Subject: Semi-dry blotter for our protein labs

We supply teaching and research labs, and need a semi-dry blotter for western transfer: a bench unit that drives proteins from a gel into a membrane between two flat electrodes. We expect to sell 1,000 a year. It should be a middle-priced instrument.

The wet papers, membrane and gel measure up to 175 x 160 mm. The membrane lies under the gel, and the proteins carry negative charge. Stacks of 1.5 to 8 mm need an even press of about 100 N, and their thickness may then vary by no more than 0.3 mm across the blot. Heavy-handed users will press twice as hard. Stacks up to 12 mm need only light pressure, for which people will stand a one-litre bottle on top.

Runs last 15 to 30 minutes at up to 25 V and 0.8 A. Labs use their own separate supply, with an output that floats from earth and is limited to 75 V and 1.2 A. Its two leads end in shrouded sockets for 4 mm plugs 19 mm long. The sockets are 8 to 11 mm across outside and take up to 15 N to pull off. Nobody may be able to get a 12 mm finger to either electrode while the circuit is closed. The electrodes must not touch if somebody closes the unit empty.

The buffer contains up to 20% methanol. The unit must keep 50 mL of spilt buffer off the bench. It is used in cold rooms at 4 °C and rinsed by hand in water at up to 55 °C, so wet surfaces must be easy to rinse and dry.

Bench space is 360 mm wide and 290 mm deep, terminals included but leads excluded. One person carries the unit about, so please keep it under 2.5 kg.

**Design reasoning**

**What the stack asks for**

Proteins with negative charge move to the anode, and the membrane lies under the gel, so the anode goes below and the cathode above. The normal press is 100 N over 175 x 160 mm, or 3.6 kPa. Heavy hands make it about 210 N. The hard part is evenness: 0.3 mm across the blot, on stacks whose thickness varies more than fivefold.

**A lid that floats on the stack**

A hinged lid is the obvious layout. Suppose it is parallel on a 3.5 mm stack and its hinge lies 125 mm behind the centre. An 8 mm stack then lifts the centre by 4.5 mm, which makes a wedge of 4.5 x 160/125 = 5.8 mm across the blot. Latches at fixed heights fail for a similar reason: they suit one thickness.

So the lid is loose. It drops into a tub, lands on the stack and is drawn down by two screws, one on each side at mid-depth. The stack sets the gap. Six ribs on the lid's skirt centre it with 0.3 to 0.4 mm of play a side, less than the 0.5 mm round the screws. The front stays free for the terminals.

The screws are bought nylon M6 x 30 thumb screws. With friction of 0.24, a torque of 100 N mm gives about 100/(2.7 x 0.34 + 4.5 x 0.24) = 50 N each. They run in brass inserts 12.7 mm long, set in columns at x = ±125.5 mm. Thread engagement is 15.4 mm less the gap, up to the insert's length: 11.9 mm on a 3.5 mm stack and 7.4 mm on an 8 mm one. At 12 mm only 3.4 mm is left, so thick stacks get the lid's weight and the bottle, which stands in the lid's recess.

**Keeping two plates flat**

The cathode is stainless 316, 228 x 208 x 2.66 mm. Taken as a beam over the 212 mm between its screws, it bows 5 x 100 x 212³/(384 x 193,000 x 326) = 0.2 mm at 100 N. Stiffness goes with thickness cubed, so 1.5 mm sheet would bow 5.6 times as much. A 4 mm plate would add 0.5 kg and pass the mass limit.

The anode cannot be stainless. If all the current dissolved iron, 0.8 A for 30 minutes would take 0.4 g a run into the blot. It is titanium grade 2, 0.91 mm thick, with platinum on its working face. It is too thin to resist the clamp, so the tub's floor must do that. The floor is 2.5 mm thick under the anode, with 1.8 mm ribs at 28 mm pitch and a 1.5 mm plate cemented across them. The two skins lie 12.5 mm apart between mid-planes, which makes the section about 110 times as stiff as the floor alone.

**Fixing plates to plastic that grows**

Screws through the anode would break its platinum and open leak paths. Instead, a silicone bead 2.5 mm thick laps 6 mm under its edge. I allow for 65 °C, ten degrees above the rinse. The ABS then outgrows the titanium at the corners by 45 x 81e-6 x 141 = 0.5 mm, which shears the bead by a fifth. The same silicone pots the anode's tab in a blind pit, so buffer in the tub cannot reach that joint.

The cathode hangs on four nylon M4 screws in 5.5 mm holes, which leave 0.75 mm for growth. It stands 1 mm off the lid on ribs, so its back can be rinsed. The screw heads are sunk 0.9 mm and stand out 1.5 mm. When the unit is closed empty they land on the floor outside the anode and hold the plates 1.1 mm apart.

**Breaking the circuit before the lid opens**

A switch would put contacts and wiring beside wet buffer. The geometry can do most of the job instead. The negative pin is fixed to the cathode's tab and leaves through a closed window in the tub's front wall. Two T-shaped keepers inside that wall hook behind the lid's skirt, so the lid tilts free only after a straight lift of 13.5 mm from its place on a 3.5 mm stack. With a lead on, the socket meets the window's top after 12.2 mm (8 mm socket) or about 10.7 mm (11 mm socket). The lead must come off first. The bare pin has 14.2 mm, enough to clear.

The positive pin sits in a pocket at the front left, on the anode's tab. In both terminals, pin and nut clamp the tab metal to metal, so creeping plastic cannot loosen the joint. At the anode's eye the metal section is 4.5 x 0.91 = 4.1 mm², or 0.3 A/mm² at 1.2 A.

**Mouldings and sheet at 1,000 a year**

Base and lid are injection-moulded ABS. Thermoforming would need no costly mould, but it cannot form the ribs, columns and keepers. Polypropylene resists solvents better, but neither cement nor silicone holds well on it. The base's mould needs slides only for the window and the positive pin's hole; the pocket opens downward and the bottom plate floors it. The lid pulls straight: its skirt is widest at the handles, where the mould parts, and its keyways open downward. The negative pin's 12 mm hole is drilled through the skirt afterwards, which leaves the skirt whole below it.

Both electrodes are laser-cut and bent. The anode's eye is cut flat. The cathode's lies 0.9 mm from the bend, so it is drilled after bending. The bottom plate is die-cut from ABS sheet.

Pins, thumb screws, inserts, plate screws, nuts, washers, the sleeve and the feet with their screws are bought.

**Order of assembly**

Set the inserts and cement on the bottom plate. Drop the nut into its trap, lay in the anode, then fit sleeve, washer and positive pin. Pour the silicone with a weight on the anode, let it cure, and screw on the feet. Fit nut, cathode and four screws to the lid. Put the lid in the base and screw in the negative pin, with its washer, through the window. The thumb screws go in last.

**Check against the brief**

- Blot 175 x 160 mm: met; the anode is 200 x 200 mm and the cathode larger.
- Stacks of 1.5 to 8 mm under the screws: met at the thick end, with 7.4 mm of thread. At the thin end the plate screws' heads land at 1.1 mm, which leaves 1.5 - 1.1 = 0.4 mm for squeeze and bow. That is to be tested, and the heads must be sunk deeper if they take the press off the stack.
- Stacks to 12 mm: met; an 11 mm socket still clears the window up to 14 mm.
- Evenness of 0.3 mm at 100 N: to be tested. I estimate 0.16 mm, or 0.22 mm on a very soft stack. At twice the force it may reach 0.33 to 0.47 mm, and heat may dome the floor by about 0.3 mm the other way. Whether the 0.3 mm must hold at twice the force is still to be asked of the buyer; if so, the cathode must be thicker, for which the mass limit leaves about 0.4 kg.
- Twice the force, and the bottle: to be tested. At 105 N the insert's wall sees 105/(π x 8 x 12.7) = 0.33 MPa.
- Plates apart when empty: met, 1.1 mm.
- 75 V and 1.2 A: the pins are rated at 24 A; insulation is to be tested.
- Runs of 30 minutes at 25 V and 0.8 A: not shown yet. They put in 25 x 0.8 x 1,800 = 36 kJ, and whether the unit then stays under the 65 °C allowed for has to be worked out before release.
- Lead sockets of 8 to 11 mm: met; the largest has 0.5 mm above and below it in the positive pin's pocket.
- Lead pull of 15 N: met; even unsupported, the anode's thin tab would see 15 x 7.5/(9 x 0.91²/6) = 90 MPa in bending, a third of what titanium grade 2 yields at.
- No finger at the electrodes: missed when the lid is forced to tilt. Held level, it should keep a finger out, because its skirt runs on below the negative pin. A slot there would leave the window open by 12 mm below the slimmest sockets on stacks over about 10.5 mm, and on any stack once an unscrewed lid is lifted with the lead on; the current stops as the cathode leaves the stack, but the plates stay live. The skirt starts 0.4 mm below the sill on a 3.5 mm stack, so a 12 mm stack leaves 8.5 - 0.4 = 8.1 mm over the sill, and a lifted lid at most 12.2 - 0.4 = 11.8 mm; so thin a margin is to be gauged on moulded parts. Tilting is to be tested, but I expect a miss: the mouldings bend, and I estimate that 24 N at the lid's rear edge, under twice the lid's weight, forces a finger's gap. Before release, the unit needs a sealed switch in the anode's line, worked by the lid, that cuts the current first. Still to be worked out are a dry place for it, its wiring to the anode's tab, and a trip point that lies above the lid's place on a 12 mm stack but comes before a finger's gap. The model has no switch yet.
- Spill of 50 mL: met. The window's sill is 3.5 mm above a floor of about 65,000 mm², and roughly 80 mL is left with lid and thinnest stack in place.
- 4 to 55 °C, buffer and rinsing: growth is allowed for; the bond and the ABS are to be tested in buffer, and so is drying behind the cathode. Acetone and strong alcohol will harm the ABS.
- Bench space: met, 325 x 261 mm over handles and pins.
- Mass: met, about 2.1 kg.
- Price: not costed.

One hazard and one trade-off remain. Nothing stops a user from putting leads on the pins of an open unit, so the supply must float and be switched off first. The same switch must keep the anode dead until the lid is on. The anode is bonded in, so it cannot simply be unscrewed and replaced.

design.py (build123d, millimetres) builds the pieces and their assembly, and ends with product, the parts list, where each made piece names the folder of its shop programs. Its other words: bodies: what moves as one, the first standing still; joins: how the copies of a body hold; joints: a tree, each at 0 in the pose drawn; after: joints that move first; holds_by: the pair that keeps a setting, or hand, or load; loose: taken away before the rest moves; order: each copy with the way it comes from, and how far; show: about six seconds of the product at work; comes_out: pulls right out; prop: only held or worked on; in_place: wound, tied or threaded where it sits; carries: the load of its use; yearly: how many are made in a year; spec: the ratings, loads, sizes and flows of such a product; turn: leaves its place by turning.

FILE: design.py
"""Semi-dry blotter: a tub with a plate anode, and a screw-down lid with a plate cathode."""
import math

from build123d import *

DRAFT, RIB_DRAFT, RECESS_DRAFT = 1, 0.5, 3

# Outline at the rim of the base: four bowed sides
HALF_X, HALF_Y = 148.5, 125
SIDE_R, FRONT_R, CORNER_R = 315, 640, 18

# Base, heights above the bench
BASE_Z, BASE_TOP, FLOOR_Z = 2, 49, 16
BASE_WALL, FLOOR_T, RIM_R, FLOOR_R = 2.6, 3, 1, 1.5
UNDER_Z = FLOOR_Z - FLOOR_T
NOTCH_W, NOTCH_Z, NOTCH_R = 96, 39.5, 3
WINDOW_W, WINDOW_H, WINDOW_R, SILL_Z = 15.5, 25, 2, 19.5
POCKET_W, POCKET_TOP = 15.5, 14.5
CLAMP_X, COLUMN_D, COLUMN_TOP = 125.5, 12.5, 39
COLUMN_BORE, FUNNEL_D, FUNNEL_H = 6.9, 10, 1  # room for the screw's tip, and its lead-in
SEAT_DEPTH = 0.5
# the warm floor outgrows the anode by 0.5 at its corners, which shears the bead under its edge by a fifth
BEAD_T, BEAD_LAP, BEAD_RIM, CHANNEL_WALL = 2.5, 6, 2.5, 2
RIB_T, RIB_PITCH, ROOT_R = 1.8, 28, 0.7  # floor, ribs and bottom plate make a closed box against the clamp
BOTTOM_Z, BOTTOM_T = 1, 1.5
RIB_Z = BOTTOM_Z + BOTTOM_T
BOTTOM_INSET, BOTTOM_PLAY = 2.5, 0.3  # the bottom plate lies in a rebate
FOOT_X, FOOT_Y = 4 * RIB_PITCH, 3 * RIB_PITCH  # on the outer rib crossings
FOOT_BOSS_D, FOOT_PILOT, FOOT_ROOM = 6.5, 2.3, 13
FOOT_PILOT_L = 8  # runs on past the screw's tip
SPRUE_D = 4.4  # stub of the sprue under the floor

# Lid, heights above the underside of its floor
LID_WALL, LID_H, LID_INSET, LID_EDGE_R, LID_BLEND = 2.5, 32.5, 4.4, 3, 0.7
SKIRT_DROP = 4.5
RIM_Z = LID_H - LID_WALL
RECESS_X, RECESS_Y, RECESS_R = 233, 208, 1.2
RECESS_BACK_R = 5  # corners of the recess, from below
HANDLE_SPAN, HANDLE_W, HANDLE_T, HANDLE_Z, HANDLE_R = 325, 90, 3, 19, 7
BOSS_X, BOSS_Y, BOSS_D, BOSS_TOP = 106, 95.5, 10.5, 11
TAP_D, TAP_L, PILOT_L = 3.3, 9.3, 10.5  # M4 threads in the bosses
STANDOFF, STANDOFF_W, STANDOFFS = 1, 1.5, 8  # ribs that let the cathode's back be rinsed and dry
GATEWAY_D = 12  # passes the negative pin, its washer and a nut driver
CLAMP_HOLE = 7
SCAR_D, SCAR_DEPTH = 6.35, 0.3  # spot face that takes off the sprue's stub
COLLAR_D, COLLAR_H = 10, 3  # under the rim, round each thumb screw

# Guides on the lid's skirt, and two T-shaped keepers on the base that hook behind it
# They let the lid tilt only after a straight lift of 13.5. The window's top stops the bare pin at 14.2 and a lead's
# socket of 8 to 12 at 12.2 to 10.2, so the lid stays hooked while the black lead is on.
GUIDE_PLAY, GUIDE_W, GUIDE_RAMP = 0.3, 3, 9
GUIDE_FRONT_X, GUIDE_REAR_X, GUIDE_SIDE_Y = 123.5, 60, -90  # the front pair bears in the tub's stiff corners
KEEPER_XS, KEEPER_TOP, KEEPER_W, KEEPER_T = (-62, 90), 32.6, 16, 3.5
KEEPER_PLAY, KEEPER_LEAD, KEEPER_RAMP = 0.25, 0.6, 2
KEYWAY_W, KEYWAY_TOP = 3.6, 12.5
WEB_Z = 1.6  # where the webs in the lid's rim leave the recess wall

# Electrodes
ANODE_T, CATHODE_T = 0.91, 2.66  # the cathode alone spans the recess, and must stay flat under the clamp
ANODE_X, ANODE_Y, CATHODE_X, CATHODE_Y = 200, 200, 228, 208
ANODE_BEND_R, CATHODE_BEND_R = 2, 2.7
PLATE_R, TAB_W = 2, 9
EYE_D = 4.5  # clears the pin's M4 stud
PLATE_HOLE = 5.5  # lets the warm lid grow past the cathode
SINK_D, SINK_DEPTH = 9.5, 0.9  # what stands out of the nylon heads keeps the empty plates 1.1 apart
STACK_X, STACK_Y, STACK_T = 175, 160, 3.5  # papers, membrane and gel of the largest blot

# Terminals: y is the front face of each plate's tab, which pin and nut clamp with no plastic between
PLUS_X, PLUS_Y, PLUS_Z = -87, -106.5, 8.5
MINUS_X, MINUS_Y, MINUS_RISE = 73.5, -113.2, 8.5
FLOAT = 0.5  # lets the warm mouldings grow past each terminal
TRAP_W, TRAP_L, WEB_T = 7.6, 4.6, 1.4  # the traps keep the square nuts from turning
PIT_W, PIT_WALL, PIT_Z = 11, 1.5, 3.6  # blind pit for the anode's tab

# Pin: a 4 mm banana plug, 19 long, with an M4 stud
PLUG_D, PLUG_L, NECK_L, NOSE_L = 3.9, 19, 2.5, 4
HEX_AF, HEX_L = 6, 3
M4, M4_PITCH = 4, 0.7
STUD_L, STUD_CHAMFER = 8, 0.5
LANTERN_D, CORE_D, LEAF_T = 4.3, 3.2, 0.2
LEAVES, SLIT, SLIT_L = 6, 0.4, 10

# Thumb screw
HEAD_D, HEAD_H, SHOULDER_D, SHOULDER_H, HEAD_EDGE = 14.5, 5, 11, 5.5, 0.5
M6, M6_PITCH = 6, 1
SHANK_L, SHANK_CHAMFER = 30, 0.7

# Bought parts
CLAMP_INSERT_D, CLAMP_INSERT_L, INSERT_ROOM = 8, 12.7, 1.5  # its hole, its length and the room under it
PAN_D, PAN_H = 8, 2.4
PAN_L = 10
WASHER_D, WASHER_BORE, WASHER_T = 9, 4.3, 0.5
NUT_AF, NUT_H = 7, 3.2
SLEEVE_D, SLEEVE_L = 6, 3
FOOT_D, FOOT_TIP_D, FOOT_H, FOOT_HOLE, FOOT_SINK, FOOT_SEAT, FOOT_WASHER = 12, 10, 6, 3.3, 6.8, 2.2, 8.4

# The stack sets the height of the lid
ANODE_Z = FLOOR_Z - SEAT_DEPTH
STACK_Z = ANODE_Z + ANODE_T
CATHODE_Z = STACK_Z + STACK_T
LID_Z = CATHODE_Z + CATHODE_T + STANDOFF
LID_TOP = LID_Z + LID_H
MINUS_Z = CATHODE_Z + MINUS_RISE
PLUS_BACK, MINUS_BACK = PLUS_Y + ANODE_T, MINUS_Y + CATHODE_T  # where the nuts bear
POCKET_Y = PLUS_Y - SLEEVE_L + FLOAT  # back of the positive pocket
PIT_Y = POCKET_Y + PIT_WALL
INSERT_Z = COLUMN_TOP - FUNNEL_H

CORNERS = [(sx * BOSS_X, sy * BOSS_Y) for sx in (-1, 1) for sy in (-1, 1)]
ANODE = dict(size=(ANODE_X, ANODE_Y), sheet=ANODE_T, tab=(PLUS_X, PLUS_Y), eye_z=PLUS_Z - ANODE_Z, bend_r=ANODE_BEND_R, holes=[])
CATHODE = dict(size=(CATHODE_X, CATHODE_Y), sheet=CATHODE_T, tab=(MINUS_X, MINUS_Y), eye_z=MINUS_RISE, bend_r=CATHODE_BEND_R, holes=CORNERS)

UP = (Align.CENTER, Align.CENTER, Align.MIN)
DOWN = (Align.CENTER, Align.CENTER, Align.MAX)
BACK = (Align.CENTER, Align.MIN)
FRONT = (Align.CENTER, Align.MAX)


def lean(height, angle=DRAFT):
    return height * math.tan(math.radians(angle))


def level(z):
    return Plane.XY.offset(z)


def outline(inset=0):
    """The bowed plan that base and lid share."""
    with BuildSketch() as plan:
        Rectangle(3 * HALF_X, 3 * HALF_Y)
        for side in (-1, 1):
            with Locations((0, side * (FRONT_R - HALF_Y))):
                Circle(FRONT_R - inset, mode=Mode.INTERSECT)
            with Locations(Location((side * (SIDE_R - HALF_X), 0), 90)):
                Circle(SIDE_R - inset, mode=Mode.INTERSECT)
        fillet(plan.vertices(), CORNER_R - inset)
    return plan.sketch


def drafted(plan, plane, amount, angle=DRAFT):
    """A plan extruded from a plane, either way, with its sides leaning in."""
    bodies = []
    for face in plan.faces():
        with BuildPart() as body:
            extrude(plane * face, amount, dir=plane.z_dir)
            draft(body.faces() - body.faces().filter_by(plane), plane, angle if amount > 0 else -angle)
        bodies.append(body.part)
    return Part() + bodies


def notch_plan(x, foot, width, top):
    """A notch that opens downward, seen from the front."""
    with BuildSketch() as plan:
        with Locations((x, foot)):
            Trapezoid(width + 2 * lean(top - foot), top - foot, 90 - DRAFT, align=BACK)
    return plan.sketch


def tub_room():
    """The inside of the base, above its floor."""
    with BuildPart() as room:
        add(drafted(outline(BASE_WALL), level(BASE_TOP), FLOOR_Z - BASE_TOP))
        fillet(room.edges().group_by(Axis.Z)[0], FLOOR_R)
    return room.part


def window(reach=1):
    """The opening for the negative pin, from just inside the wall to reach in front of the base."""
    inside = HALF_Y - 4 * BASE_WALL
    with BuildSketch() as plan:
        with Locations((MINUS_X, SILL_Z + WINDOW_H / 2)):
            RectangleRounded(WINDOW_W, WINDOW_H, WINDOW_R)
    return drafted(plan.sketch, Plane.XZ.offset(inside), HALF_Y - inside + reach, -DRAFT)


def pin_hole(reach=0):
    """The hole from the pit to the pocket, in which the positive pin's sleeve floats"""
    with BuildPart() as hole:
        with BuildSketch(Plane.XZ.offset(-PIT_Y - FLOAT)):
            with Locations((PLUS_X, PLUS_Z)):
                Circle((SLEEVE_D + FLOAT) / 2)
        extrude(amount=PIT_WALL + 2 * FLOAT + reach)
    return hole.part


def channel_plan(wall=0):
    """The channel under the anode's edge and round its tab, or with wall its outside"""
    with BuildSketch() as plan:
        rim, lap = BEAD_RIM + wall, BEAD_LAP + wall
        RectangleRounded(ANODE_X + 2 * rim, ANODE_Y + 2 * rim, PLATE_R + rim)
        RectangleRounded(ANODE_X - 2 * lap, ANODE_Y - 2 * lap, PLATE_R, mode=Mode.SUBTRACT)
        with Locations((PLUS_X, PIT_Y - wall / 2)):
            Rectangle(TAB_W + 2 * rim, TAB_W, align=BACK)
    return plan.sketch


def seal_room():
    """The channel, and the blind pit that takes the anode's tab and traps its nut"""
    with BuildSketch() as pit:
        with Locations((PLUS_X, PIT_Y)):
            Rectangle(PIT_W, PLUS_BACK + FLOAT - PIT_Y, align=BACK)
    with BuildSketch() as trap:
        with Locations((PLUS_X, PLUS_BACK)):
            Rectangle(TRAP_W + 2 * lean(TRAP_W, RIB_DRAFT), TRAP_L, align=BACK)
    floor = ANODE_Z - BEAD_T
    with BuildPart() as room:
        with BuildSketch(level(floor)):
            add(channel_plan())
        extrude(amount=FLOOR_Z - floor)
        add(drafted(pit.sketch, level(floor), PIT_Z - floor, RIB_DRAFT))
        add(drafted(trap.sketch, level(floor), PLUS_Z - TRAP_W / 2 - floor, RIB_DRAFT))
    return room.part


def underside_room():
    """The room under the floor, between ribs, foot bosses and the walls of channel, pocket and pit"""
    depth, rib_h = UNDER_Z - BASE_Z, UNDER_Z - RIB_Z
    with BuildSketch() as ribs:
        with GridLocations(RIB_PITCH, 0, 9, 1):
            Rectangle(RIB_T, 2 * HALF_Y)
        with GridLocations(0, RIB_PITCH, 1, 7):
            Rectangle(2 * HALF_X, RIB_T)
    with BuildSketch() as walls:
        with Locations((PLUS_X, PIT_Y)):
            Rectangle(POCKET_W + 2 * RIB_T, POCKET_W, align=FRONT)
            Rectangle(PIT_W + 2 * RIB_T, PLUS_BACK + TRAP_L + RIB_T - PIT_Y, align=BACK)
        with GridLocations(2 * FOOT_X, 2 * FOOT_Y, 2, 2):
            Circle(FOOT_ROOM / 2 + RIB_T)
            Circle(FOOT_ROOM / 2 - RIB_T / 4, mode=Mode.SUBTRACT)
    with BuildPart() as room:
        add(drafted(outline(lean(BASE_TOP - UNDER_Z) + BASE_WALL), level(BASE_Z), depth))
        add(drafted(ribs.sketch, level(UNDER_Z), -rib_h, RIB_DRAFT), mode=Mode.SUBTRACT)
        with Locations((0, 0, UNDER_Z)):
            Cone(SPRUE_D / 2 - lean(depth), SPRUE_D / 2, depth, align=DOWN, mode=Mode.SUBTRACT)
            with GridLocations(2 * FOOT_X, 2 * FOOT_Y, 2, 2):
                Cone(FOOT_BOSS_D / 2 - lean(rib_h), FOOT_BOSS_D / 2, rib_h, align=DOWN, mode=Mode.SUBTRACT)
        fillet(room.edges().group_by(Axis.Z)[-1], ROOT_R)
        add(drafted(walls.sketch, level(UNDER_Z), -rib_h, RIB_DRAFT), mode=Mode.SUBTRACT)
        with BuildSketch(level(ANODE_Z - BEAD_T)):
            add(channel_plan(CHANNEL_WALL))
        extrude(amount=-CHANNEL_WALL, mode=Mode.SUBTRACT)
    return room.part


def bottom_plan(play=0):
    """The bottom plate with its tongue under the positive pocket, or with play its rebate."""
    with BuildSketch() as plan:
        add(outline(lean(BASE_TOP - BASE_Z) - 2 * play))
        with Locations((PLUS_X, PLUS_Y)):
            Rectangle(POCKET_W + RIB_T + 2 * play, POCKET_W, align=FRONT, mode=Mode.INTERSECT)
        add(outline(BOTTOM_INSET - play))
        Circle(SPRUE_D / 2 - play / 3, mode=Mode.SUBTRACT)
    return plan.sketch


def keeper(x):
    """A head behind the lid's skirt, tied to the front wall by a stem. The skirt rides on its top as the lid goes in"""
    inset = LID_INSET + LID_WALL - lean(RIM_Z + SKIRT_DROP, RIB_DRAFT) + KEEPER_PLAY
    with BuildSketch() as head:
        add(outline(inset) - outline(inset + KEEPER_T))
        with Locations((x, 0)):
            Rectangle(KEEPER_W, HALF_Y, align=FRONT, mode=Mode.INTERSECT)
    with BuildSketch() as stem:
        add(outline(BASE_WALL / 2) - outline(inset + 1))
        with Locations((x, 0)):
            Rectangle(RIB_T, HALF_Y, align=FRONT, mode=Mode.INTERSECT)
    with BuildPart() as post:
        add(drafted(head.sketch, level(FLOOR_Z), KEEPER_TOP - FLOOR_Z, RIB_DRAFT))
        chamfer(post.edges().group_by(Axis.Z)[-1].filter_by(GeomType.CIRCLE).sort_by(Axis.Y)[-1], KEEPER_RAMP)
        chamfer(post.edges().group_by(Axis.Z)[-1].filter_by(GeomType.LINE), KEEPER_LEAD)
        add(drafted(stem.sketch, level(FLOOR_Z - 1), KEEPER_TOP - FLOOR_Z + 1, RIB_DRAFT))
    return post.part


def make_base():
    with BuildSketch() as pocket:  # for the positive pin and the shrouded 4 mm socket of its lead
        with Locations((PLUS_X, POCKET_Y)):
            Rectangle(POCKET_W, POCKET_W, align=FRONT)
    with BuildPart() as base:
        add(drafted(outline(), level(BASE_TOP), BASE_Z - BASE_TOP))
        add(tub_room(), mode=Mode.SUBTRACT)
        fillet(base.edges().group_by(Axis.Z)[-1], RIM_R)
        # notches for the lid's handles
        with BuildSketch(Plane.YZ) as notch:
            with Locations((0, NOTCH_Z)):
                Trapezoid(NOTCH_W, BASE_TOP - NOTCH_Z + 1, 90 + RECESS_DRAFT, align=BACK)
            fillet(notch.vertices().group_by(Axis.Y)[0], NOTCH_R)
        extrude(amount=HALF_X + 1, both=True, mode=Mode.SUBTRACT)
        add(window(), mode=Mode.SUBTRACT)
        add(underside_room(), mode=Mode.SUBTRACT)
        add(drafted(pocket.sketch, level(POCKET_TOP), BASE_Z - POCKET_TOP, -RIB_DRAFT), mode=Mode.SUBTRACT)
        with BuildSketch(level(BOTTOM_Z)):
            add(bottom_plan(BOTTOM_PLAY))
        extrude(amount=BOTTOM_T, mode=Mode.SUBTRACT)
        with Locations((0, 0, FOOT_H)), GridLocations(2 * FOOT_X, 2 * FOOT_Y, 2, 2):
            Cone(FOOT_ROOM / 2 + lean(FOOT_H), FOOT_ROOM / 2, FOOT_H, align=DOWN, mode=Mode.SUBTRACT)
            Cylinder(FOOT_PILOT / 2, FOOT_PILOT_L, align=UP, mode=Mode.SUBTRACT)
        # seat of the anode
        with BuildSketch(level(FLOOR_Z)):
            RectangleRounded(ANODE_X, ANODE_Y, PLATE_R)
        extrude(amount=-SEAT_DEPTH, mode=Mode.SUBTRACT)
        add([seal_room(), pin_hole()], mode=Mode.SUBTRACT)
        add([keeper(x) for x in KEEPER_XS])
        # columns for the thumb screws, with seats for M6 heat-set inserts
        height = COLUMN_TOP - FLOOR_Z
        with Locations((0, 0, COLUMN_TOP)), GridLocations(2 * CLAMP_X, 0, 2, 1):
            Cone(COLUMN_D / 2 + lean(height), COLUMN_D / 2, height, align=DOWN)
            fillet(base.edges(Select.LAST).group_by(Axis.Z)[0], ROOT_R)
            Cone(COLUMN_BORE / 2 - lean(height), COLUMN_BORE / 2, height, align=DOWN, mode=Mode.SUBTRACT)
            Cylinder(CLAMP_INSERT_D / 2, FUNNEL_H + CLAMP_INSERT_L + INSERT_ROOM, align=DOWN, mode=Mode.SUBTRACT)
            Cone(CLAMP_INSERT_D / 2, FUNNEL_D / 2, FUNNEL_H, align=DOWN, mode=Mode.SUBTRACT)
    return base.part


def recess(grow, corner_r, floor_z):
    """The lid's recess, or with grow the wall round it."""
    with BuildSketch() as plan:
        Rectangle(RECESS_X + 2 * grow, RECESS_Y + 2 * grow)
    with BuildPart() as body:
        add(drafted(plan.sketch, level(LID_H), floor_z - LID_H, RECESS_DRAFT))
        fillet(body.edges().filter_by_position(Axis.Z, floor_z + 1, LID_H - 1), corner_r)
        fillet(body.edges().group_by(Axis.Z)[0], LID_BLEND)
    return body.part


def guides():
    """Ribs on the skirt that centre the lid in the tub, each with a ramp at its foot"""
    inset = BASE_WALL + lean(BASE_TOP - LID_Z - HANDLE_Z) + GUIDE_PLAY
    ramp_z = GUIDE_RAMP - SKIRT_DROP
    with BuildSketch() as strips:
        for side in (-1, 1):
            with Locations((side * GUIDE_FRONT_X, -BOSS_Y)):
                Rectangle(GUIDE_W, RIB_PITCH, align=FRONT)
            with Locations((side * GUIDE_REAR_X, BOSS_Y)):
                Rectangle(GUIDE_W, RIB_PITCH, align=BACK)
            with Locations((side * CLAMP_X, GUIDE_SIDE_Y)):
                Rectangle(RIB_PITCH, GUIDE_W)
    with BuildPart() as ribs:
        add(drafted(outline(inset), level(HANDLE_Z), ramp_z - HANDLE_Z))
        slope = math.degrees(math.atan((LID_INSET - inset + 2 * lean(GUIDE_RAMP)) / GUIDE_RAMP))
        add(drafted(outline(inset + lean(HANDLE_Z - ramp_z)), level(ramp_z), -GUIDE_RAMP, slope))
        add(drafted(strips.sketch, level(HANDLE_Z), -HANDLE_Z - SKIRT_DROP), mode=Mode.INTERSECT)
    return ribs.part


def front_webs():
    """Webs from the skirt to the recess wall: a socket for each keeper, and the terminal box, which traps its nut."""
    half = KEEPER_W / 2 + KEEPER_PLAY + RIB_T / 2 - lean(RIM_Z + SKIRT_DROP, RIB_DRAFT)
    box_w = 2 * (KEEPER_XS[1] - half - MINUS_X)  # the box shares a web with the right socket
    with BuildSketch() as webs:
        with Locations([(x + side * half, -RECESS_Y / 2) for x in KEEPER_XS for side in (-1, 1)] + [(MINUS_X - box_w / 2, -RECESS_Y / 2)]):
            Rectangle(RIB_T, RIB_PITCH, align=FRONT)
        add(outline(LID_INSET + LID_WALL / 2), mode=Mode.INTERSECT)
    with BuildSketch() as lips:
        with Locations((MINUS_X, MINUS_BACK + FLOAT)):
            Rectangle(box_w, RIB_T, align=BACK)
            Rectangle(TRAP_W - 2 * lean(RIM_Z - WEB_Z, RIB_DRAFT), RIB_T, align=BACK, mode=Mode.SUBTRACT)
    with BuildSketch() as seat:  # holds the nut in line with the tab's eye
        with Locations((MINUS_X, MINUS_BACK + FLOAT)):
            Rectangle(WEB_T, -MINUS_BACK - FLOAT - RECESS_Y / 2, align=BACK)
    with BuildPart() as ribs:
        add(drafted(webs.sketch, level(RIM_Z), -RIM_Z - SKIRT_DROP, RIB_DRAFT))
        with Locations((0, 0, WEB_Z)):
            Box(CATHODE_X, CATHODE_Y + 2 * LID_WALL, LID_H, align=DOWN, mode=Mode.SUBTRACT)
        add(drafted(lips.sketch, level(RIM_Z), WEB_Z - RIM_Z, RIB_DRAFT))
        add(drafted(seat.sketch, level(RIM_Z), MINUS_Z - LID_Z + TRAP_W / 2 - RIM_Z, RIB_DRAFT))
    return ribs.part


def lid_moulding():
    with BuildSketch() as wings:
        add(outline(HALF_X - HANDLE_SPAN / 2))
        Rectangle(2 * HANDLE_SPAN, HANDLE_W, mode=Mode.INTERSECT)
        fillet(wings.vertices(), HANDLE_R)
    with BuildPart() as lid:
        # the skirt is widest at the handles, where the mould parts
        for reach in (LID_H - HANDLE_Z, -HANDLE_Z - SKIRT_DROP):
            add(drafted(outline(LID_INSET), level(HANDLE_Z), reach))
        fillet(lid.edges().group_by(Axis.Z)[-1], LID_EDGE_R)
        add(guides())
        with BuildPart() as handles:
            add(drafted(wings.sketch, level(HANDLE_Z), HANDLE_T))
            fillet(handles.edges().group_by(Axis.Z)[-1], HANDLE_T / 2)
        with BuildPart(mode=Mode.SUBTRACT) as hollow:
            add(drafted(outline(LID_INSET + LID_WALL), level(RIM_Z), -RIM_Z - SKIRT_DROP, -RIB_DRAFT))
            fillet(hollow.edges().group_by(Axis.Z)[-1], LID_BLEND)
            add(recess(LID_WALL, RECESS_BACK_R, 0), mode=Mode.SUBTRACT)
        add(recess(0, RECESS_R, LID_WALL), mode=Mode.SUBTRACT)
        fillet(lid.faces().sort_by(Axis.Z)[-1].inner_wires()[0].edges(), LID_BLEND)
        # bosses for the cathode's screws, and the ribs and pads that it lies on
        with GridLocations(2 * BOSS_X, 2 * BOSS_Y, 2, 2):
            Cone(BOSS_D / 2 + lean(BOSS_TOP), BOSS_D / 2, BOSS_TOP, align=UP)
            fillet(lid.edges(Select.LAST).filter_by(lambda edge: edge.is_closed), LID_BLEND)
        with BuildSketch():
            with GridLocations(2 * BOSS_X / (STANDOFFS - 1), 0, STANDOFFS, 1):
                Rectangle(STANDOFF_W, CATHODE_Y - STANDOFF_W)
            with Locations(CORNERS):
                Circle(BOSS_D / 2)
        extrude(amount=-STANDOFF)
        with Locations([(x, y, -STANDOFF) for x, y in CORNERS]):
            Cylinder(TAP_D / 2, PILOT_L, align=UP, mode=Mode.SUBTRACT)
        with Locations((0, 0, LID_H)), GridLocations(2 * CLAMP_X, 0, 2, 1):
            reach = LID_WALL + COLLAR_H
            Cone(COLLAR_D / 2, COLLAR_D / 2 + lean(reach), reach, align=DOWN)
            Cone(CLAMP_HOLE / 2 + lean(reach, RIB_DRAFT), CLAMP_HOLE / 2, reach, align=DOWN, mode=Mode.SUBTRACT)
        # keyways in the skirt for the keepers' stems
        with BuildSketch(Plane.XZ.offset(-MINUS_BACK)):
            add([notch_plan(x, -SKIRT_DROP, KEYWAY_W, KEYWAY_TOP) for x in KEEPER_XS])
        extrude(amount=HALF_Y + MINUS_BACK, mode=Mode.SUBTRACT)
        add(front_webs())
    return lid.part


def make_lid():
    with BuildPart() as lid:
        add(lid_moulding())
        Cylinder(SCAR_D / 2, SCAR_DEPTH, align=UP, mode=Mode.SUBTRACT)
        # gateway for the negative pin, drilled so that the skirt stays whole below it and keeps fingers out
        with Locations(Location((MINUS_X, MINUS_BACK, MINUS_Z - LID_Z), (90, 0, 0))):
            Cylinder(GATEWAY_D / 2, HALF_Y + MINUS_BACK, align=UP, mode=Mode.SUBTRACT)
        with Locations([(x, y, -STANDOFF) for x, y in CORNERS]):
            Cylinder(M4 / 2, TAP_L, align=UP, mode=Mode.SUBTRACT)
    return lid.part


def bend_centre(sheet, tab, eye_z, bend_r):
    """y and z of the axis that a plate's tab is bent about."""
    return tab[1] + sheet + bend_r, sheet / 2 + math.copysign(sheet / 2 + bend_r, eye_z)


def plate_plan(size, tab_x, bend_y, holes):
    """A plate and the root of its tab, as far as the bend."""
    with BuildSketch() as plan:
        Rectangle(*size)
        with Locations((tab_x, bend_y)):
            Rectangle(TAB_W, -bend_y, align=BACK)
        fillet(plan.vertices().filter_by(lambda v: v.Y > bend_y + 1), PLATE_R)
        for hole in holes:
            with Locations(hole):
                Circle(PLATE_HOLE / 2, mode=Mode.SUBTRACT)
    return plan.sketch


def tab_plan(x, root, eye):
    """The round-ended tab from its root to its eye."""
    with BuildSketch() as plan:
        with Locations((x, eye)):
            Circle(TAB_W / 2)
        with Locations((x, root)):
            Rectangle(TAB_W, abs(eye - root), align=BACK if eye > root else FRONT)
            Rectangle(TAB_W, TAB_W, align=FRONT if eye > root else BACK, mode=Mode.SUBTRACT)
    return plan.sketch


def electrode(size, sheet, tab, eye_z, bend_r, holes):
    """A plate on z = 0 with a tab at its front edge, bent up or down to an eye at eye_z."""
    bend_y, bend_z = bend_centre(sheet, tab, eye_z, bend_r)
    with BuildPart() as plate:
        with BuildSketch():
            add(plate_plan(size, tab[0], bend_y, holes))
        extrude(amount=sheet)
        revolve(plate.faces().sort_by(Axis.Y)[0], Axis((0, bend_y, bend_z), (-eye_z, 0, 0)), 90)
        with BuildSketch(Plane.XZ.offset(-tab[1])):
            add(tab_plan(tab[0], bend_z, eye_z))
            with Locations((tab[0], eye_z)):
                Circle(EYE_D / 2, mode=Mode.SUBTRACT)
        extrude(amount=-sheet)
    return plate.part


def make_anode():
    return electrode(**ANODE)


def make_cathode():
    with BuildPart() as cathode:
        add(electrode(**CATHODE))
        with Locations(CORNERS):
            Cylinder(SINK_D / 2, SINK_DEPTH, align=UP, mode=Mode.SUBTRACT)
    return cathode.part


def make_anode_seal():
    """Neutral-cure silicone, cured on primer, that holds the anode's edge and pots its terminal, level with the floor"""
    with BuildPart() as seal:
        add(seal_room())
        with Locations((0, 0, ANODE_Z)):
            add(make_anode(), mode=Mode.SUBTRACT)
        with Locations(Location((PLUS_X, PLUS_Y, PLUS_Z), (90, 0, 0))):
            Cylinder(SLEEVE_D / 2, SLEEVE_L, align=UP, mode=Mode.SUBTRACT)
            Cylinder(EYE_D / 2, STUD_L - WASHER_T - SLEEVE_L, align=DOWN, mode=Mode.SUBTRACT)
            with Locations((0, 0, -ANODE_T)):
                Box(NUT_AF, NUT_AF, NUT_H, align=DOWN, mode=Mode.SUBTRACT)
    return seal.part


def make_bottom_plate():
    """Closes the ribs under the floor; its tongue floors the positive pocket."""
    with BuildPart() as plate:
        with BuildSketch():
            add(bottom_plan())
            with GridLocations(2 * FOOT_X, 2 * FOOT_Y, 2, 2):
                Circle(FOOT_ROOM / 2, mode=Mode.SUBTRACT)
        extrude(amount=BOTTOM_T)
    return plate.part


def make_pin():
    """A stock 4 mm banana plug, whose hexagon bears on z = 0."""
    # its lantern of spring leaves, which closes to 4 in a socket, is drawn solid
    low, high, tip = HEX_L + NECK_L, HEX_L + PLUG_L - NOSE_L, HEX_L + PLUG_L
    r, ring_r, crown, mid = PLUG_D / 2, CORE_D / 2 + LEAF_T, LANTERN_D / 2, (low + high) / 2
    with BuildPart() as pin:
        with BuildSketch(Plane.XZ):
            with BuildLine():
                ThreePointArc((ring_r, low), (crown, mid), (ring_r, high))
                Polyline((ring_r, high), (0, high), (0, low), (ring_r, low))
            make_face()
        revolve(axis=Axis.Z)
        with Locations((0, 0, mid)), PolarLocations(crown, LEAVES, 180 / LEAVES):
            Box(LANTERN_D - CORE_D, SLIT, SLIT_L, mode=Mode.SUBTRACT)
        with Locations((0, 0, high)):
            Cylinder(r, NOSE_L - r, align=UP)
        with Locations((0, 0, tip - r)):
            Sphere(r)
        Cylinder(r, low, align=UP)
        with BuildSketch():
            RegularPolygon(HEX_AF / 2, 6, major_radius=False)
        extrude(amount=HEX_L)
        Cylinder(M4 / 2, STUD_L, align=DOWN)
        chamfer(pin.edges().sort_by(Axis.Z)[0], STUD_CHAMFER)
    return pin.part


def make_thumb_screw():
    """The shoulder bears on z = 0."""
    # the fine knurl on the head's rim is drawn plain
    with BuildPart() as screw:
        with Locations((0, 0, SHOULDER_H)):
            Cylinder(HEAD_D / 2, HEAD_H, align=UP)
        chamfer(screw.edges().filter_by(GeomType.CIRCLE), HEAD_EDGE)
        Cylinder(SHOULDER_D / 2, SHOULDER_H, align=UP)
        Cylinder(M6 / 2, SHANK_L, align=DOWN)
        chamfer(screw.edges().sort_by(Axis.Z)[0], SHANK_CHAMFER)
    return screw.part


def pan_screw(d, length, head_d, head_h, point, slots, slot_l):
    with BuildPart() as screw:
        Cylinder(head_d / 2, head_h, align=UP)
        fillet(screw.edges().sort_by(Axis.Z)[-1], head_h / 2)
        Cylinder(d / 2, length, align=DOWN)
        chamfer(screw.edges().sort_by(Axis.Z)[0], point)
        with Locations((0, 0, head_h)), PolarLocations(0, slots, angular_range=180):
            Box(slot_l, 0.3 * d, head_h / 2, align=DOWN, mode=Mode.SUBTRACT)
    return screw.part


def make_plate_screw():
    return pan_screw(M4, PAN_L, PAN_D, PAN_H, 0.4, slots=1, slot_l=PAN_D)


def make_foot_screw():
    return pan_screw(2.9, 9.5, 5.5, 2.4, 1.1, slots=2, slot_l=2.9)


def ring(outside, bore, length, align=UP):
    with BuildPart() as piece:
        Cylinder(outside / 2, length, align=align)
        Cylinder(bore / 2, length, align=align, mode=Mode.SUBTRACT)
    return piece.part


def make_clamp_insert():
    return ring(CLAMP_INSERT_D, M6, CLAMP_INSERT_L, DOWN)


def make_sleeve():
    """Carries the positive terminal's clamp through the pocket's wall"""
    return ring(SLEEVE_D, WASHER_BORE, SLEEVE_L)


def make_washer():
    # a wave washer, drawn flat as it is when tightened
    return ring(WASHER_D, WASHER_BORE, WASHER_T)


def make_nut():
    with BuildPart() as nut:
        with BuildSketch():
            Rectangle(NUT_AF, NUT_AF)
            Circle(M4 / 2, mode=Mode.SUBTRACT)
        extrude(amount=NUT_H)
    return nut.part


def make_foot_washer():
    with BuildPart() as washer:
        with Locations((0, 0, -FOOT_SEAT)):
            add(ring(FOOT_WASHER, FOOT_HOLE, 1))
    return washer.part


def make_foot():
    with BuildPart() as foot:
        Cone(FOOT_TIP_D / 2, FOOT_D / 2, FOOT_H, align=DOWN)
        fillet(foot.edges().group_by(Axis.Z)[0], 0.8)
        Cylinder(FOOT_HOLE / 2, FOOT_H, align=DOWN, mode=Mode.SUBTRACT)
        with Locations((0, 0, -FOOT_SEAT)):
            Cylinder(FOOT_SINK / 2, FOOT_H, align=DOWN, mode=Mode.SUBTRACT)
        add(make_foot_washer(), mode=Mode.SUBTRACT)
    return foot.part


def make_blot_stack():
    with BuildPart() as stack:
        Box(STACK_X, STACK_Y, STACK_T, align=UP)
    return stack.part


if __name__ == "__main__":
    pin, washer, nut = make_pin(), make_washer(), make_nut()
    thumb_screw, clamp_insert = make_thumb_screw(), make_clamp_insert()
    plate_screw = make_plate_screw()
    foot, foot_washer, foot_screw = make_foot(), make_foot_washer(), make_foot_screw()
    terminals = [Location(at, (90, 0, 0)) for at in ((PLUS_X, PLUS_Y, PLUS_Z), (MINUS_X, MINUS_Y, MINUS_Z))]
    fronts = [terminals[0] * Pos(0, 0, SLEEVE_L), terminals[1]]
    feet = [Pos(sx * FOOT_X, sy * FOOT_Y, FOOT_H) for sx in (-1, 1) for sy in (-1, 1)]
    flip = Rot(180, 0, 0)
    assembly = Compound(children=[
        Location() * make_base(),  # Base-1
        Pos(0, 0, ANODE_Z) * make_anode(),  # Anode-1
        Location() * make_anode_seal(),  # Anode seal-1
        Pos(0, 0, BOTTOM_Z) * make_bottom_plate(),  # Bottom plate-1
        Pos(0, 0, STACK_Z) * make_blot_stack(),  # Blot stack-1
        Pos(0, 0, LID_Z) * make_lid(),  # Lid-1
        Pos(0, 0, CATHODE_Z) * make_cathode(),  # Cathode-1
        *[Pos(x, y, CATHODE_Z + SINK_DEPTH) * flip * plate_screw for x, y in CORNERS],  # Plate screw
        terminals[0] * make_sleeve(),  # Sleeve-1
        *[at * washer for at in fronts],  # Washer
        *[at * Pos(0, 0, WASHER_T) * pin for at in fronts],  # Pin
        *[at * Pos(0, 0, -sheet - NUT_H) * nut for at, sheet in zip(terminals, (ANODE_T, CATHODE_T))],  # Nut
        *[Pos(x, 0, INSERT_Z) * clamp_insert for x in (-CLAMP_X, CLAMP_X)],  # Clamp insert
        *[Pos(x, 0, LID_TOP) * thumb_screw for x in (-CLAMP_X, CLAMP_X)],  # Thumb screw
        *[at * foot for at in feet],  # Foot
        *[at * foot_washer for at in feet],  # Foot washer
        *[at * Pos(0, 0, -FOOT_SEAT) * flip * foot_screw for at in feet],  # Foot screw
    ])


def copies(name, count):
    return [f"{name}-{n}" for n in range(1, count + 1)]


def thread(d, pitch, start, end, male=True):
    return [{"male": male, "d": d, "pitch": pitch, "from": [0, 0, start], "to": [0, 0, end]}]


# The lid floats on the stack, from a gap of 1.1 (nylon heads on the floor) to 14.5 (a 10 socket at the top of the window).
# To come off it is lifted until the skirt is over the keepers, swung up, which draws the pin out of the window, and taken away.
DROP = FLOOR_Z - (CATHODE_Z + SINK_DEPTH - PAN_H)
LIFT, SWING, AWAY, STACK_LIFT = 13.9, 80, 100, 50
PIVOT = [0, -118.5, LID_TOP]
UNSCREW = 360 * math.ceil((INSERT_Z - LID_TOP + SHANK_L) / M6_PITCH)  # the thread lets go
SCREW_AWAY = 360 * 270 / M6_PITCH  # 270 up, out of the lid's way
SCREWS = (("left screw", "Thumb screw-1", -CLAMP_X), ("right screw", "Thumb screw-2", CLAMP_X))
LID_WEIGHT, PLUG_DRAG = 13.2, 9  # N
SWING_CURVE = [[angle, round(LID_WEIGHT * math.cos(math.radians(angle)), 1)] for angle in (0, SWING / 2, SWING)]
CLAMP_TORQUE, SEATING = 100, 180  # N mm for 50 N a screw, and the degrees over which it builds up
CLAMP_LIMIT = 105  # N a screw at 0.2 N m
AT_HEAD = [-CLAMP_X, 0, LID_TOP + SHOULDER_H + HEAD_H / 2]
AT_HANDLE = [HANDLE_SPAN / 2 - HANDLE_T / 2, 0, LID_Z + HANDLE_Z + HANDLE_T / 2]
AT_PLUG = [MINUS_X, MINUS_Y - WASHER_T - HEX_L - PLUG_L / 2, MINUS_Z]
FOOT = "rubber foot 12 x 6, screw hole M3, 3 kg"

product = {
    "name": "Semi-dry blotter",
    "yearly": 1000,
    "pieces": {
        "Base": {"folder": "base", "material": "ABS", "finish": "#cfc6b4 plastic"},
        "Lid": {"folder": "lid", "material": "ABS", "finish": "#2f6fd0 plastic",
                "threads": [{"male": False, "d": M4, "pitch": M4_PITCH, "from": [x, y, -STANDOFF], "to": [x, y, TAP_L - STANDOFF]} for x, y in CORNERS]},
        "Anode": {"folder": "anode", "material": "titanium grade 2", "finish": "platinum"},
        "Cathode": {"folder": "cathode", "material": "stainless steel 316", "finish": "stainless steel"},
        "Anode seal": {"folder": "anode_seal", "material": "silicone", "finish": "white rubber"},
        "Bottom plate": {"folder": "bottom_plate", "material": "ABS", "finish": "#c0281e plastic"},
        "Pin": {"bought": "4 mm banana plug with lantern contact and M4 stud, gold-plated, 24 A", "material": "brass", "finish": "gold",
                "threads": thread(M4, M4_PITCH, 0, -STUD_L)},
        "Thumb screw": {"bought": "nylon knurled thumb screw with collar M6 x 30", "material": "PA6", "finish": "#eeeadc plastic",
                        "threads": thread(M6, M6_PITCH, 0, -SHANK_L)},
        "Plate screw": {"bought": "nylon slotted pan head screw M4 x 10", "material": "PA6", "finish": "white plastic", "threads": thread(M4, M4_PITCH, 0, -PAN_L)},
        "Clamp insert": {"bought": "heat-set insert M6 x 12.7 for an 8 hole", "material": "brass", "finish": "brass",
                         "threads": thread(M6, M6_PITCH, 0, -CLAMP_INSERT_L, male=False)},
        "Sleeve": {"bought": "round spacer 6 x 3, bore 4.3", "material": "stainless steel 316", "finish": "stainless steel"},
        "Washer": {"bought": "DIN137 M4", "material": "stainless steel 316", "finish": "stainless steel"},
        "Nut": {"bought": "square nut M4, 7 x 3.2", "material": "stainless steel 316", "finish": "stainless steel",
                "threads": thread(M4, M4_PITCH, 0, NUT_H, male=False)},
        "Foot": {"bought": FOOT, "material": "rubber", "finish": "black rubber", "grams": 0.54},
        "Foot washer": {"bought": FOOT, "material": "zinc steel", "finish": "zinc steel", "grams": 0.37},
        "Foot screw": {"bought": "TAPPING 2.9x9.5", "material": "stainless steel 304", "finish": "stainless steel"},
        # the user's loose layers, drawn as one unsqueezed block
        "Blot stack": {"bought": "blot stack of wet filter paper, membrane and gel, 175 x 160", "material": "paper", "finish": "white paper", "grams": 100, "prop": True},
    },
    "bodies": {
        "base": ["Base-1"],
        "lid": ["Lid-1", "Cathode-1", "Pin-2", "Washer-2", "Nut-2", *copies("Plate screw", 4)],
        "left screw": ["Thumb screw-1"],
        "right screw": ["Thumb screw-2"],
        "stack": ["Blot stack-1"],
    },
    "joins": [
        ["Anode seal-1", "Base-1", "glue"],
        ["Anode-1", "Anode seal-1", "glue"],
        ["Bottom plate-1", "Base-1", "glue"],  # ABS cement on the rebate and every rib
        # the inserts' knurls, 0.5 over their holes, are melted in; they are drawn plain at the size of the holes
        *[[insert, "Base-1", "press"] for insert in copies("Clamp insert", 2)],
    ],
    "joints": [
        # the lid has no hinge: the turn is the way that the hands take, and at its end the lid is free
        {"name": "lid", "type": "turn-slide", "on": "base", "moves": "lid", "at": PIVOT, "axis": [0, 0, 1], "about": [1, 0, 0],
         "range": {"slide": [DROP, AWAY], "turn": [0, SWING]}, "loose": True, "holds_by": "hand",
         "after": {"left screw": SCREW_AWAY, "right screw": SCREW_AWAY, "lid.slide": LIFT, "lid.turn": SWING}},
        *[{"name": side, "type": "screw", "on": "base", "moves": side, "at": [x, 0, COLUMN_TOP], "axis": [0, 0, 1],
           "pitch": M6_PITCH, "range": [360 * DROP / M6_PITCH, SCREW_AWAY], "comes_out": True, "holds_by": [screw, "Lid-1"]} for side, screw, x in SCREWS],
        {"name": "stack", "type": "slide", "on": "base", "moves": "stack", "at": [0, 0, STACK_Z], "axis": [0, 0, 1],
         "range": [0, STACK_LIFT], "loose": True, "after": {"lid.turn": SWING, "lid.slide": AWAY}},
    ],
    "carries": [{"on": ["Lid-1"], "newtons": 10}],  # a litre bottle, in place of the screws on thick gels
    "order": [
        {"put": ["Base-1"]},
        {"put": copies("Clamp insert", 2), "from": [0, 0, 1], "travel": 30},
        {"put": ["Bottom plate-1"], "from": [0, 0, -1], "travel": 10},
        {"put": ["Nut-1"], "from": [0, 0, 1], "travel": 50},
        {"put": ["Anode-1"], "from": [0, 0, 1], "travel": 50},
        {"put": ["Sleeve-1"], "from": [0, -1, 0], "travel": 20},
        {"put": ["Washer-1"], "from": [0, -1, 0], "travel": 20},
        {"put": ["Pin-1"], "from": [0, -1, 0], "travel": 25},  # both pins to 0.6 N m, with thread lock
        {"put": ["Anode seal-1"], "in_place": "poured"},  # a weight holds the anode on its seat until it has cured
        {"put": copies("Foot", 4) + copies("Foot washer", 4), "from": [0, 0, -1], "travel": 10},
        {"put": copies("Foot screw", 4), "from": [0, 0, -1], "travel": 20},
        {"put": ["Blot stack-1"], "from": [0, 0, 1], "travel": 40},
        {"group": "lid", "steps": [
            {"put": ["Lid-1"]},
            {"put": ["Nut-2"], "from": [0, 0, -1], "travel": 20},
            {"put": ["Cathode-1"], "from": [0, 0, -1], "travel": 20},
            {"put": copies("Plate screw", 4), "from": [0, 0, -1], "travel": 15}]},
        {"put": ["@lid"], "from": [0, 0, 1], "travel": 40},
        {"put": ["Washer-2"], "from": [0, -1, 0], "travel": 20},
        {"put": ["Pin-2"], "from": [0, -1, 0], "travel": 25},  # through the window
        {"put": copies("Thumb screw", 2), "from": [0, 0, 1], "travel": 35},
    ],
    "show": [
        {"move": {"left screw": SCREW_AWAY, "right screw": SCREW_AWAY}, "seconds": 1.2},
        {"move": {"lid.slide": LIFT}, "seconds": 0.5},
        {"move": {"lid.turn": SWING}, "seconds": 0.8},
        {"move": {"lid.slide": AWAY}, "seconds": 0.4},
        {"move": {"stack": STACK_LIFT}, "seconds": 0.4},
        {"move": {"stack": 0}, "seconds": 0.5},
        {"move": {"lid.slide": LIFT}, "seconds": 0.4},
        {"move": {"lid.turn": 0}, "seconds": 0.8},
        {"move": {"lid.slide": 0}, "seconds": 0.5},
        {"move": {"left screw": 0, "right screw": 0}, "seconds": 1.2},
    ],
    "spec": {
        # a separate, floating supply limits it to 75 V and 1.2 A; the wet stack takes 25 V or so
        "size": [HANDLE_SPAN, None, None], "grams": 2100, "volts": 75, "watts": 30, "range_c": [4, 65],
        "mates": [["Pin-1", "4 mm plug"], ["Pin-2", "4 mm plug"]],
        "wetted": ["Anode-1", "Cathode-1", "Base-1", "Lid-1", "Anode seal-1", *copies("Plate screw", 4)], "meets": ["water", "ethanol"],
        "loads": [*[{"on": "Lid-1", "newtons": CLAMP_LIMIT, "way": [0, 0, -1], "at": [x, 0, LID_TOP]} for side, screw, x in SCREWS],
                  *[{"on": pin, "newtons": 15, "way": [0, -1, 0]} for pin in copies("Pin", 2)]],
        "acts": [
            {"act": "lead off", "mate": "4 mm socket", "from": 0, "to": PLUG_L, "grip": "Pin-2", "at": AT_PLUG, "hold": "Base-1", "by": ["spring leaves inside a bought part"],
             "curve": [[0, 0], [0.3, PLUG_DRAG + 2], [1, PLUG_DRAG], [8, PLUG_DRAG], [12, 0.5], [PLUG_L, 0]], "source": "usual values"},
            {"act": "thumb screw undo", "joint": "left screw", "from": 0, "to": UNSCREW, "grip": "Thumb screw-1", "at": AT_HEAD, "hold": "Base-1",
             "by": [["Thumb screw-1", "Lid-1"], ["Thumb screw-1", "Clamp insert-1"], "spring-back of the stack"],
             "curve": [[0, 0.8 * CLAMP_TORQUE], [SEATING, 4], [UNSCREW, 3]], "source": "worked"},
            {"act": "lid lift", "joint": "lid.slide", "from": 0, "to": LIFT, "grip": "Lid-1", "at": AT_HANDLE, "hold": "Base-1", "by": ["suction"],
             "curve": [[0, LID_WEIGHT], [0.5, LID_WEIGHT + 4], [2, LID_WEIGHT], [LIFT, LID_WEIGHT]], "source": "worked, suction guessed"},
            {"act": "lid swing off", "joint": "lid.turn", "from": 0, "to": SWING, "grip": "Lid-1", "at": AT_HANDLE, "hold": "Base-1", "by": [],
             "curve": SWING_CURVE, "source": "worked"},
            {"act": "lid take away", "joint": "lid.slide", "from": LIFT, "to": AWAY, "grip": "Lid-1", "at": AT_HANDLE, "hold": "Base-1", "by": [],
             "curve": [[LIFT, LID_WEIGHT], [AWAY, LID_WEIGHT]], "source": "worked"},
            {"act": "stack peel off", "joint": "stack", "from": 0, "to": STACK_LIFT, "grip": "Blot stack-1", "at": [STACK_X / 2, -STACK_Y / 2, CATHODE_Z], "hold": "Base-1",
             "by": ["suction"], "curve": [[0, 1], [1, 2.5], [5, 1], [STACK_LIFT, 1]], "source": "worked, suction guessed"},
            {"act": "stack lay in", "joint": "stack", "from": STACK_LIFT, "to": 0, "grip": "Blot stack-1", "at": [STACK_X / 2, -STACK_Y / 2, CATHODE_Z], "hold": "Base-1",
             "by": [], "curve": [[STACK_LIFT, -1], [0, -1]], "source": "worked"},
            {"act": "lid bring back", "joint": "lid.slide", "from": AWAY, "to": LIFT, "grip": "Lid-1", "at": AT_HANDLE, "hold": "Base-1", "by": [],
             "curve": [[AWAY, -LID_WEIGHT], [LIFT, -LID_WEIGHT]], "source": "worked"},
            {"act": "lid hook in", "joint": "lid.turn", "from": SWING, "to": 0, "grip": "Lid-1", "at": AT_HANDLE, "hold": "Base-1", "by": [],
             "curve": [[angle, -force] for angle, force in SWING_CURVE[::-1]], "source": "worked"},
            {"act": "lid lower", "joint": "lid.slide", "from": LIFT, "to": 0, "grip": "Lid-1", "at": AT_HANDLE, "hold": "Base-1", "by": [],
             "curve": [[LIFT, -LID_WEIGHT], [0, -LID_WEIGHT]], "source": "worked"},
            {"act": "thumb screw tighten", "joint": "left screw", "from": UNSCREW, "to": 0, "grip": "Thumb screw-1", "at": AT_HEAD, "hold": "Base-1",
             "by": [["Thumb screw-1", "Lid-1"], ["Thumb screw-1", "Clamp insert-1"], "spring-back of the stack"],
             "curve": [[UNSCREW, 3], [SEATING, 4], [0, CLAMP_TORQUE]], "source": "worked"},
            {"act": "lead on", "mate": "4 mm socket", "from": PLUG_L, "to": 0, "grip": "Pin-2", "at": AT_PLUG, "hold": "Base-1", "by": ["spring leaves inside a bought part"],
             "curve": [[PLUG_L, 0], [12, 0.5], [9, PLUG_DRAG + 3], [7, PLUG_DRAG], [0, PLUG_DRAG]], "source": "usual values"},
        ],
    },
}
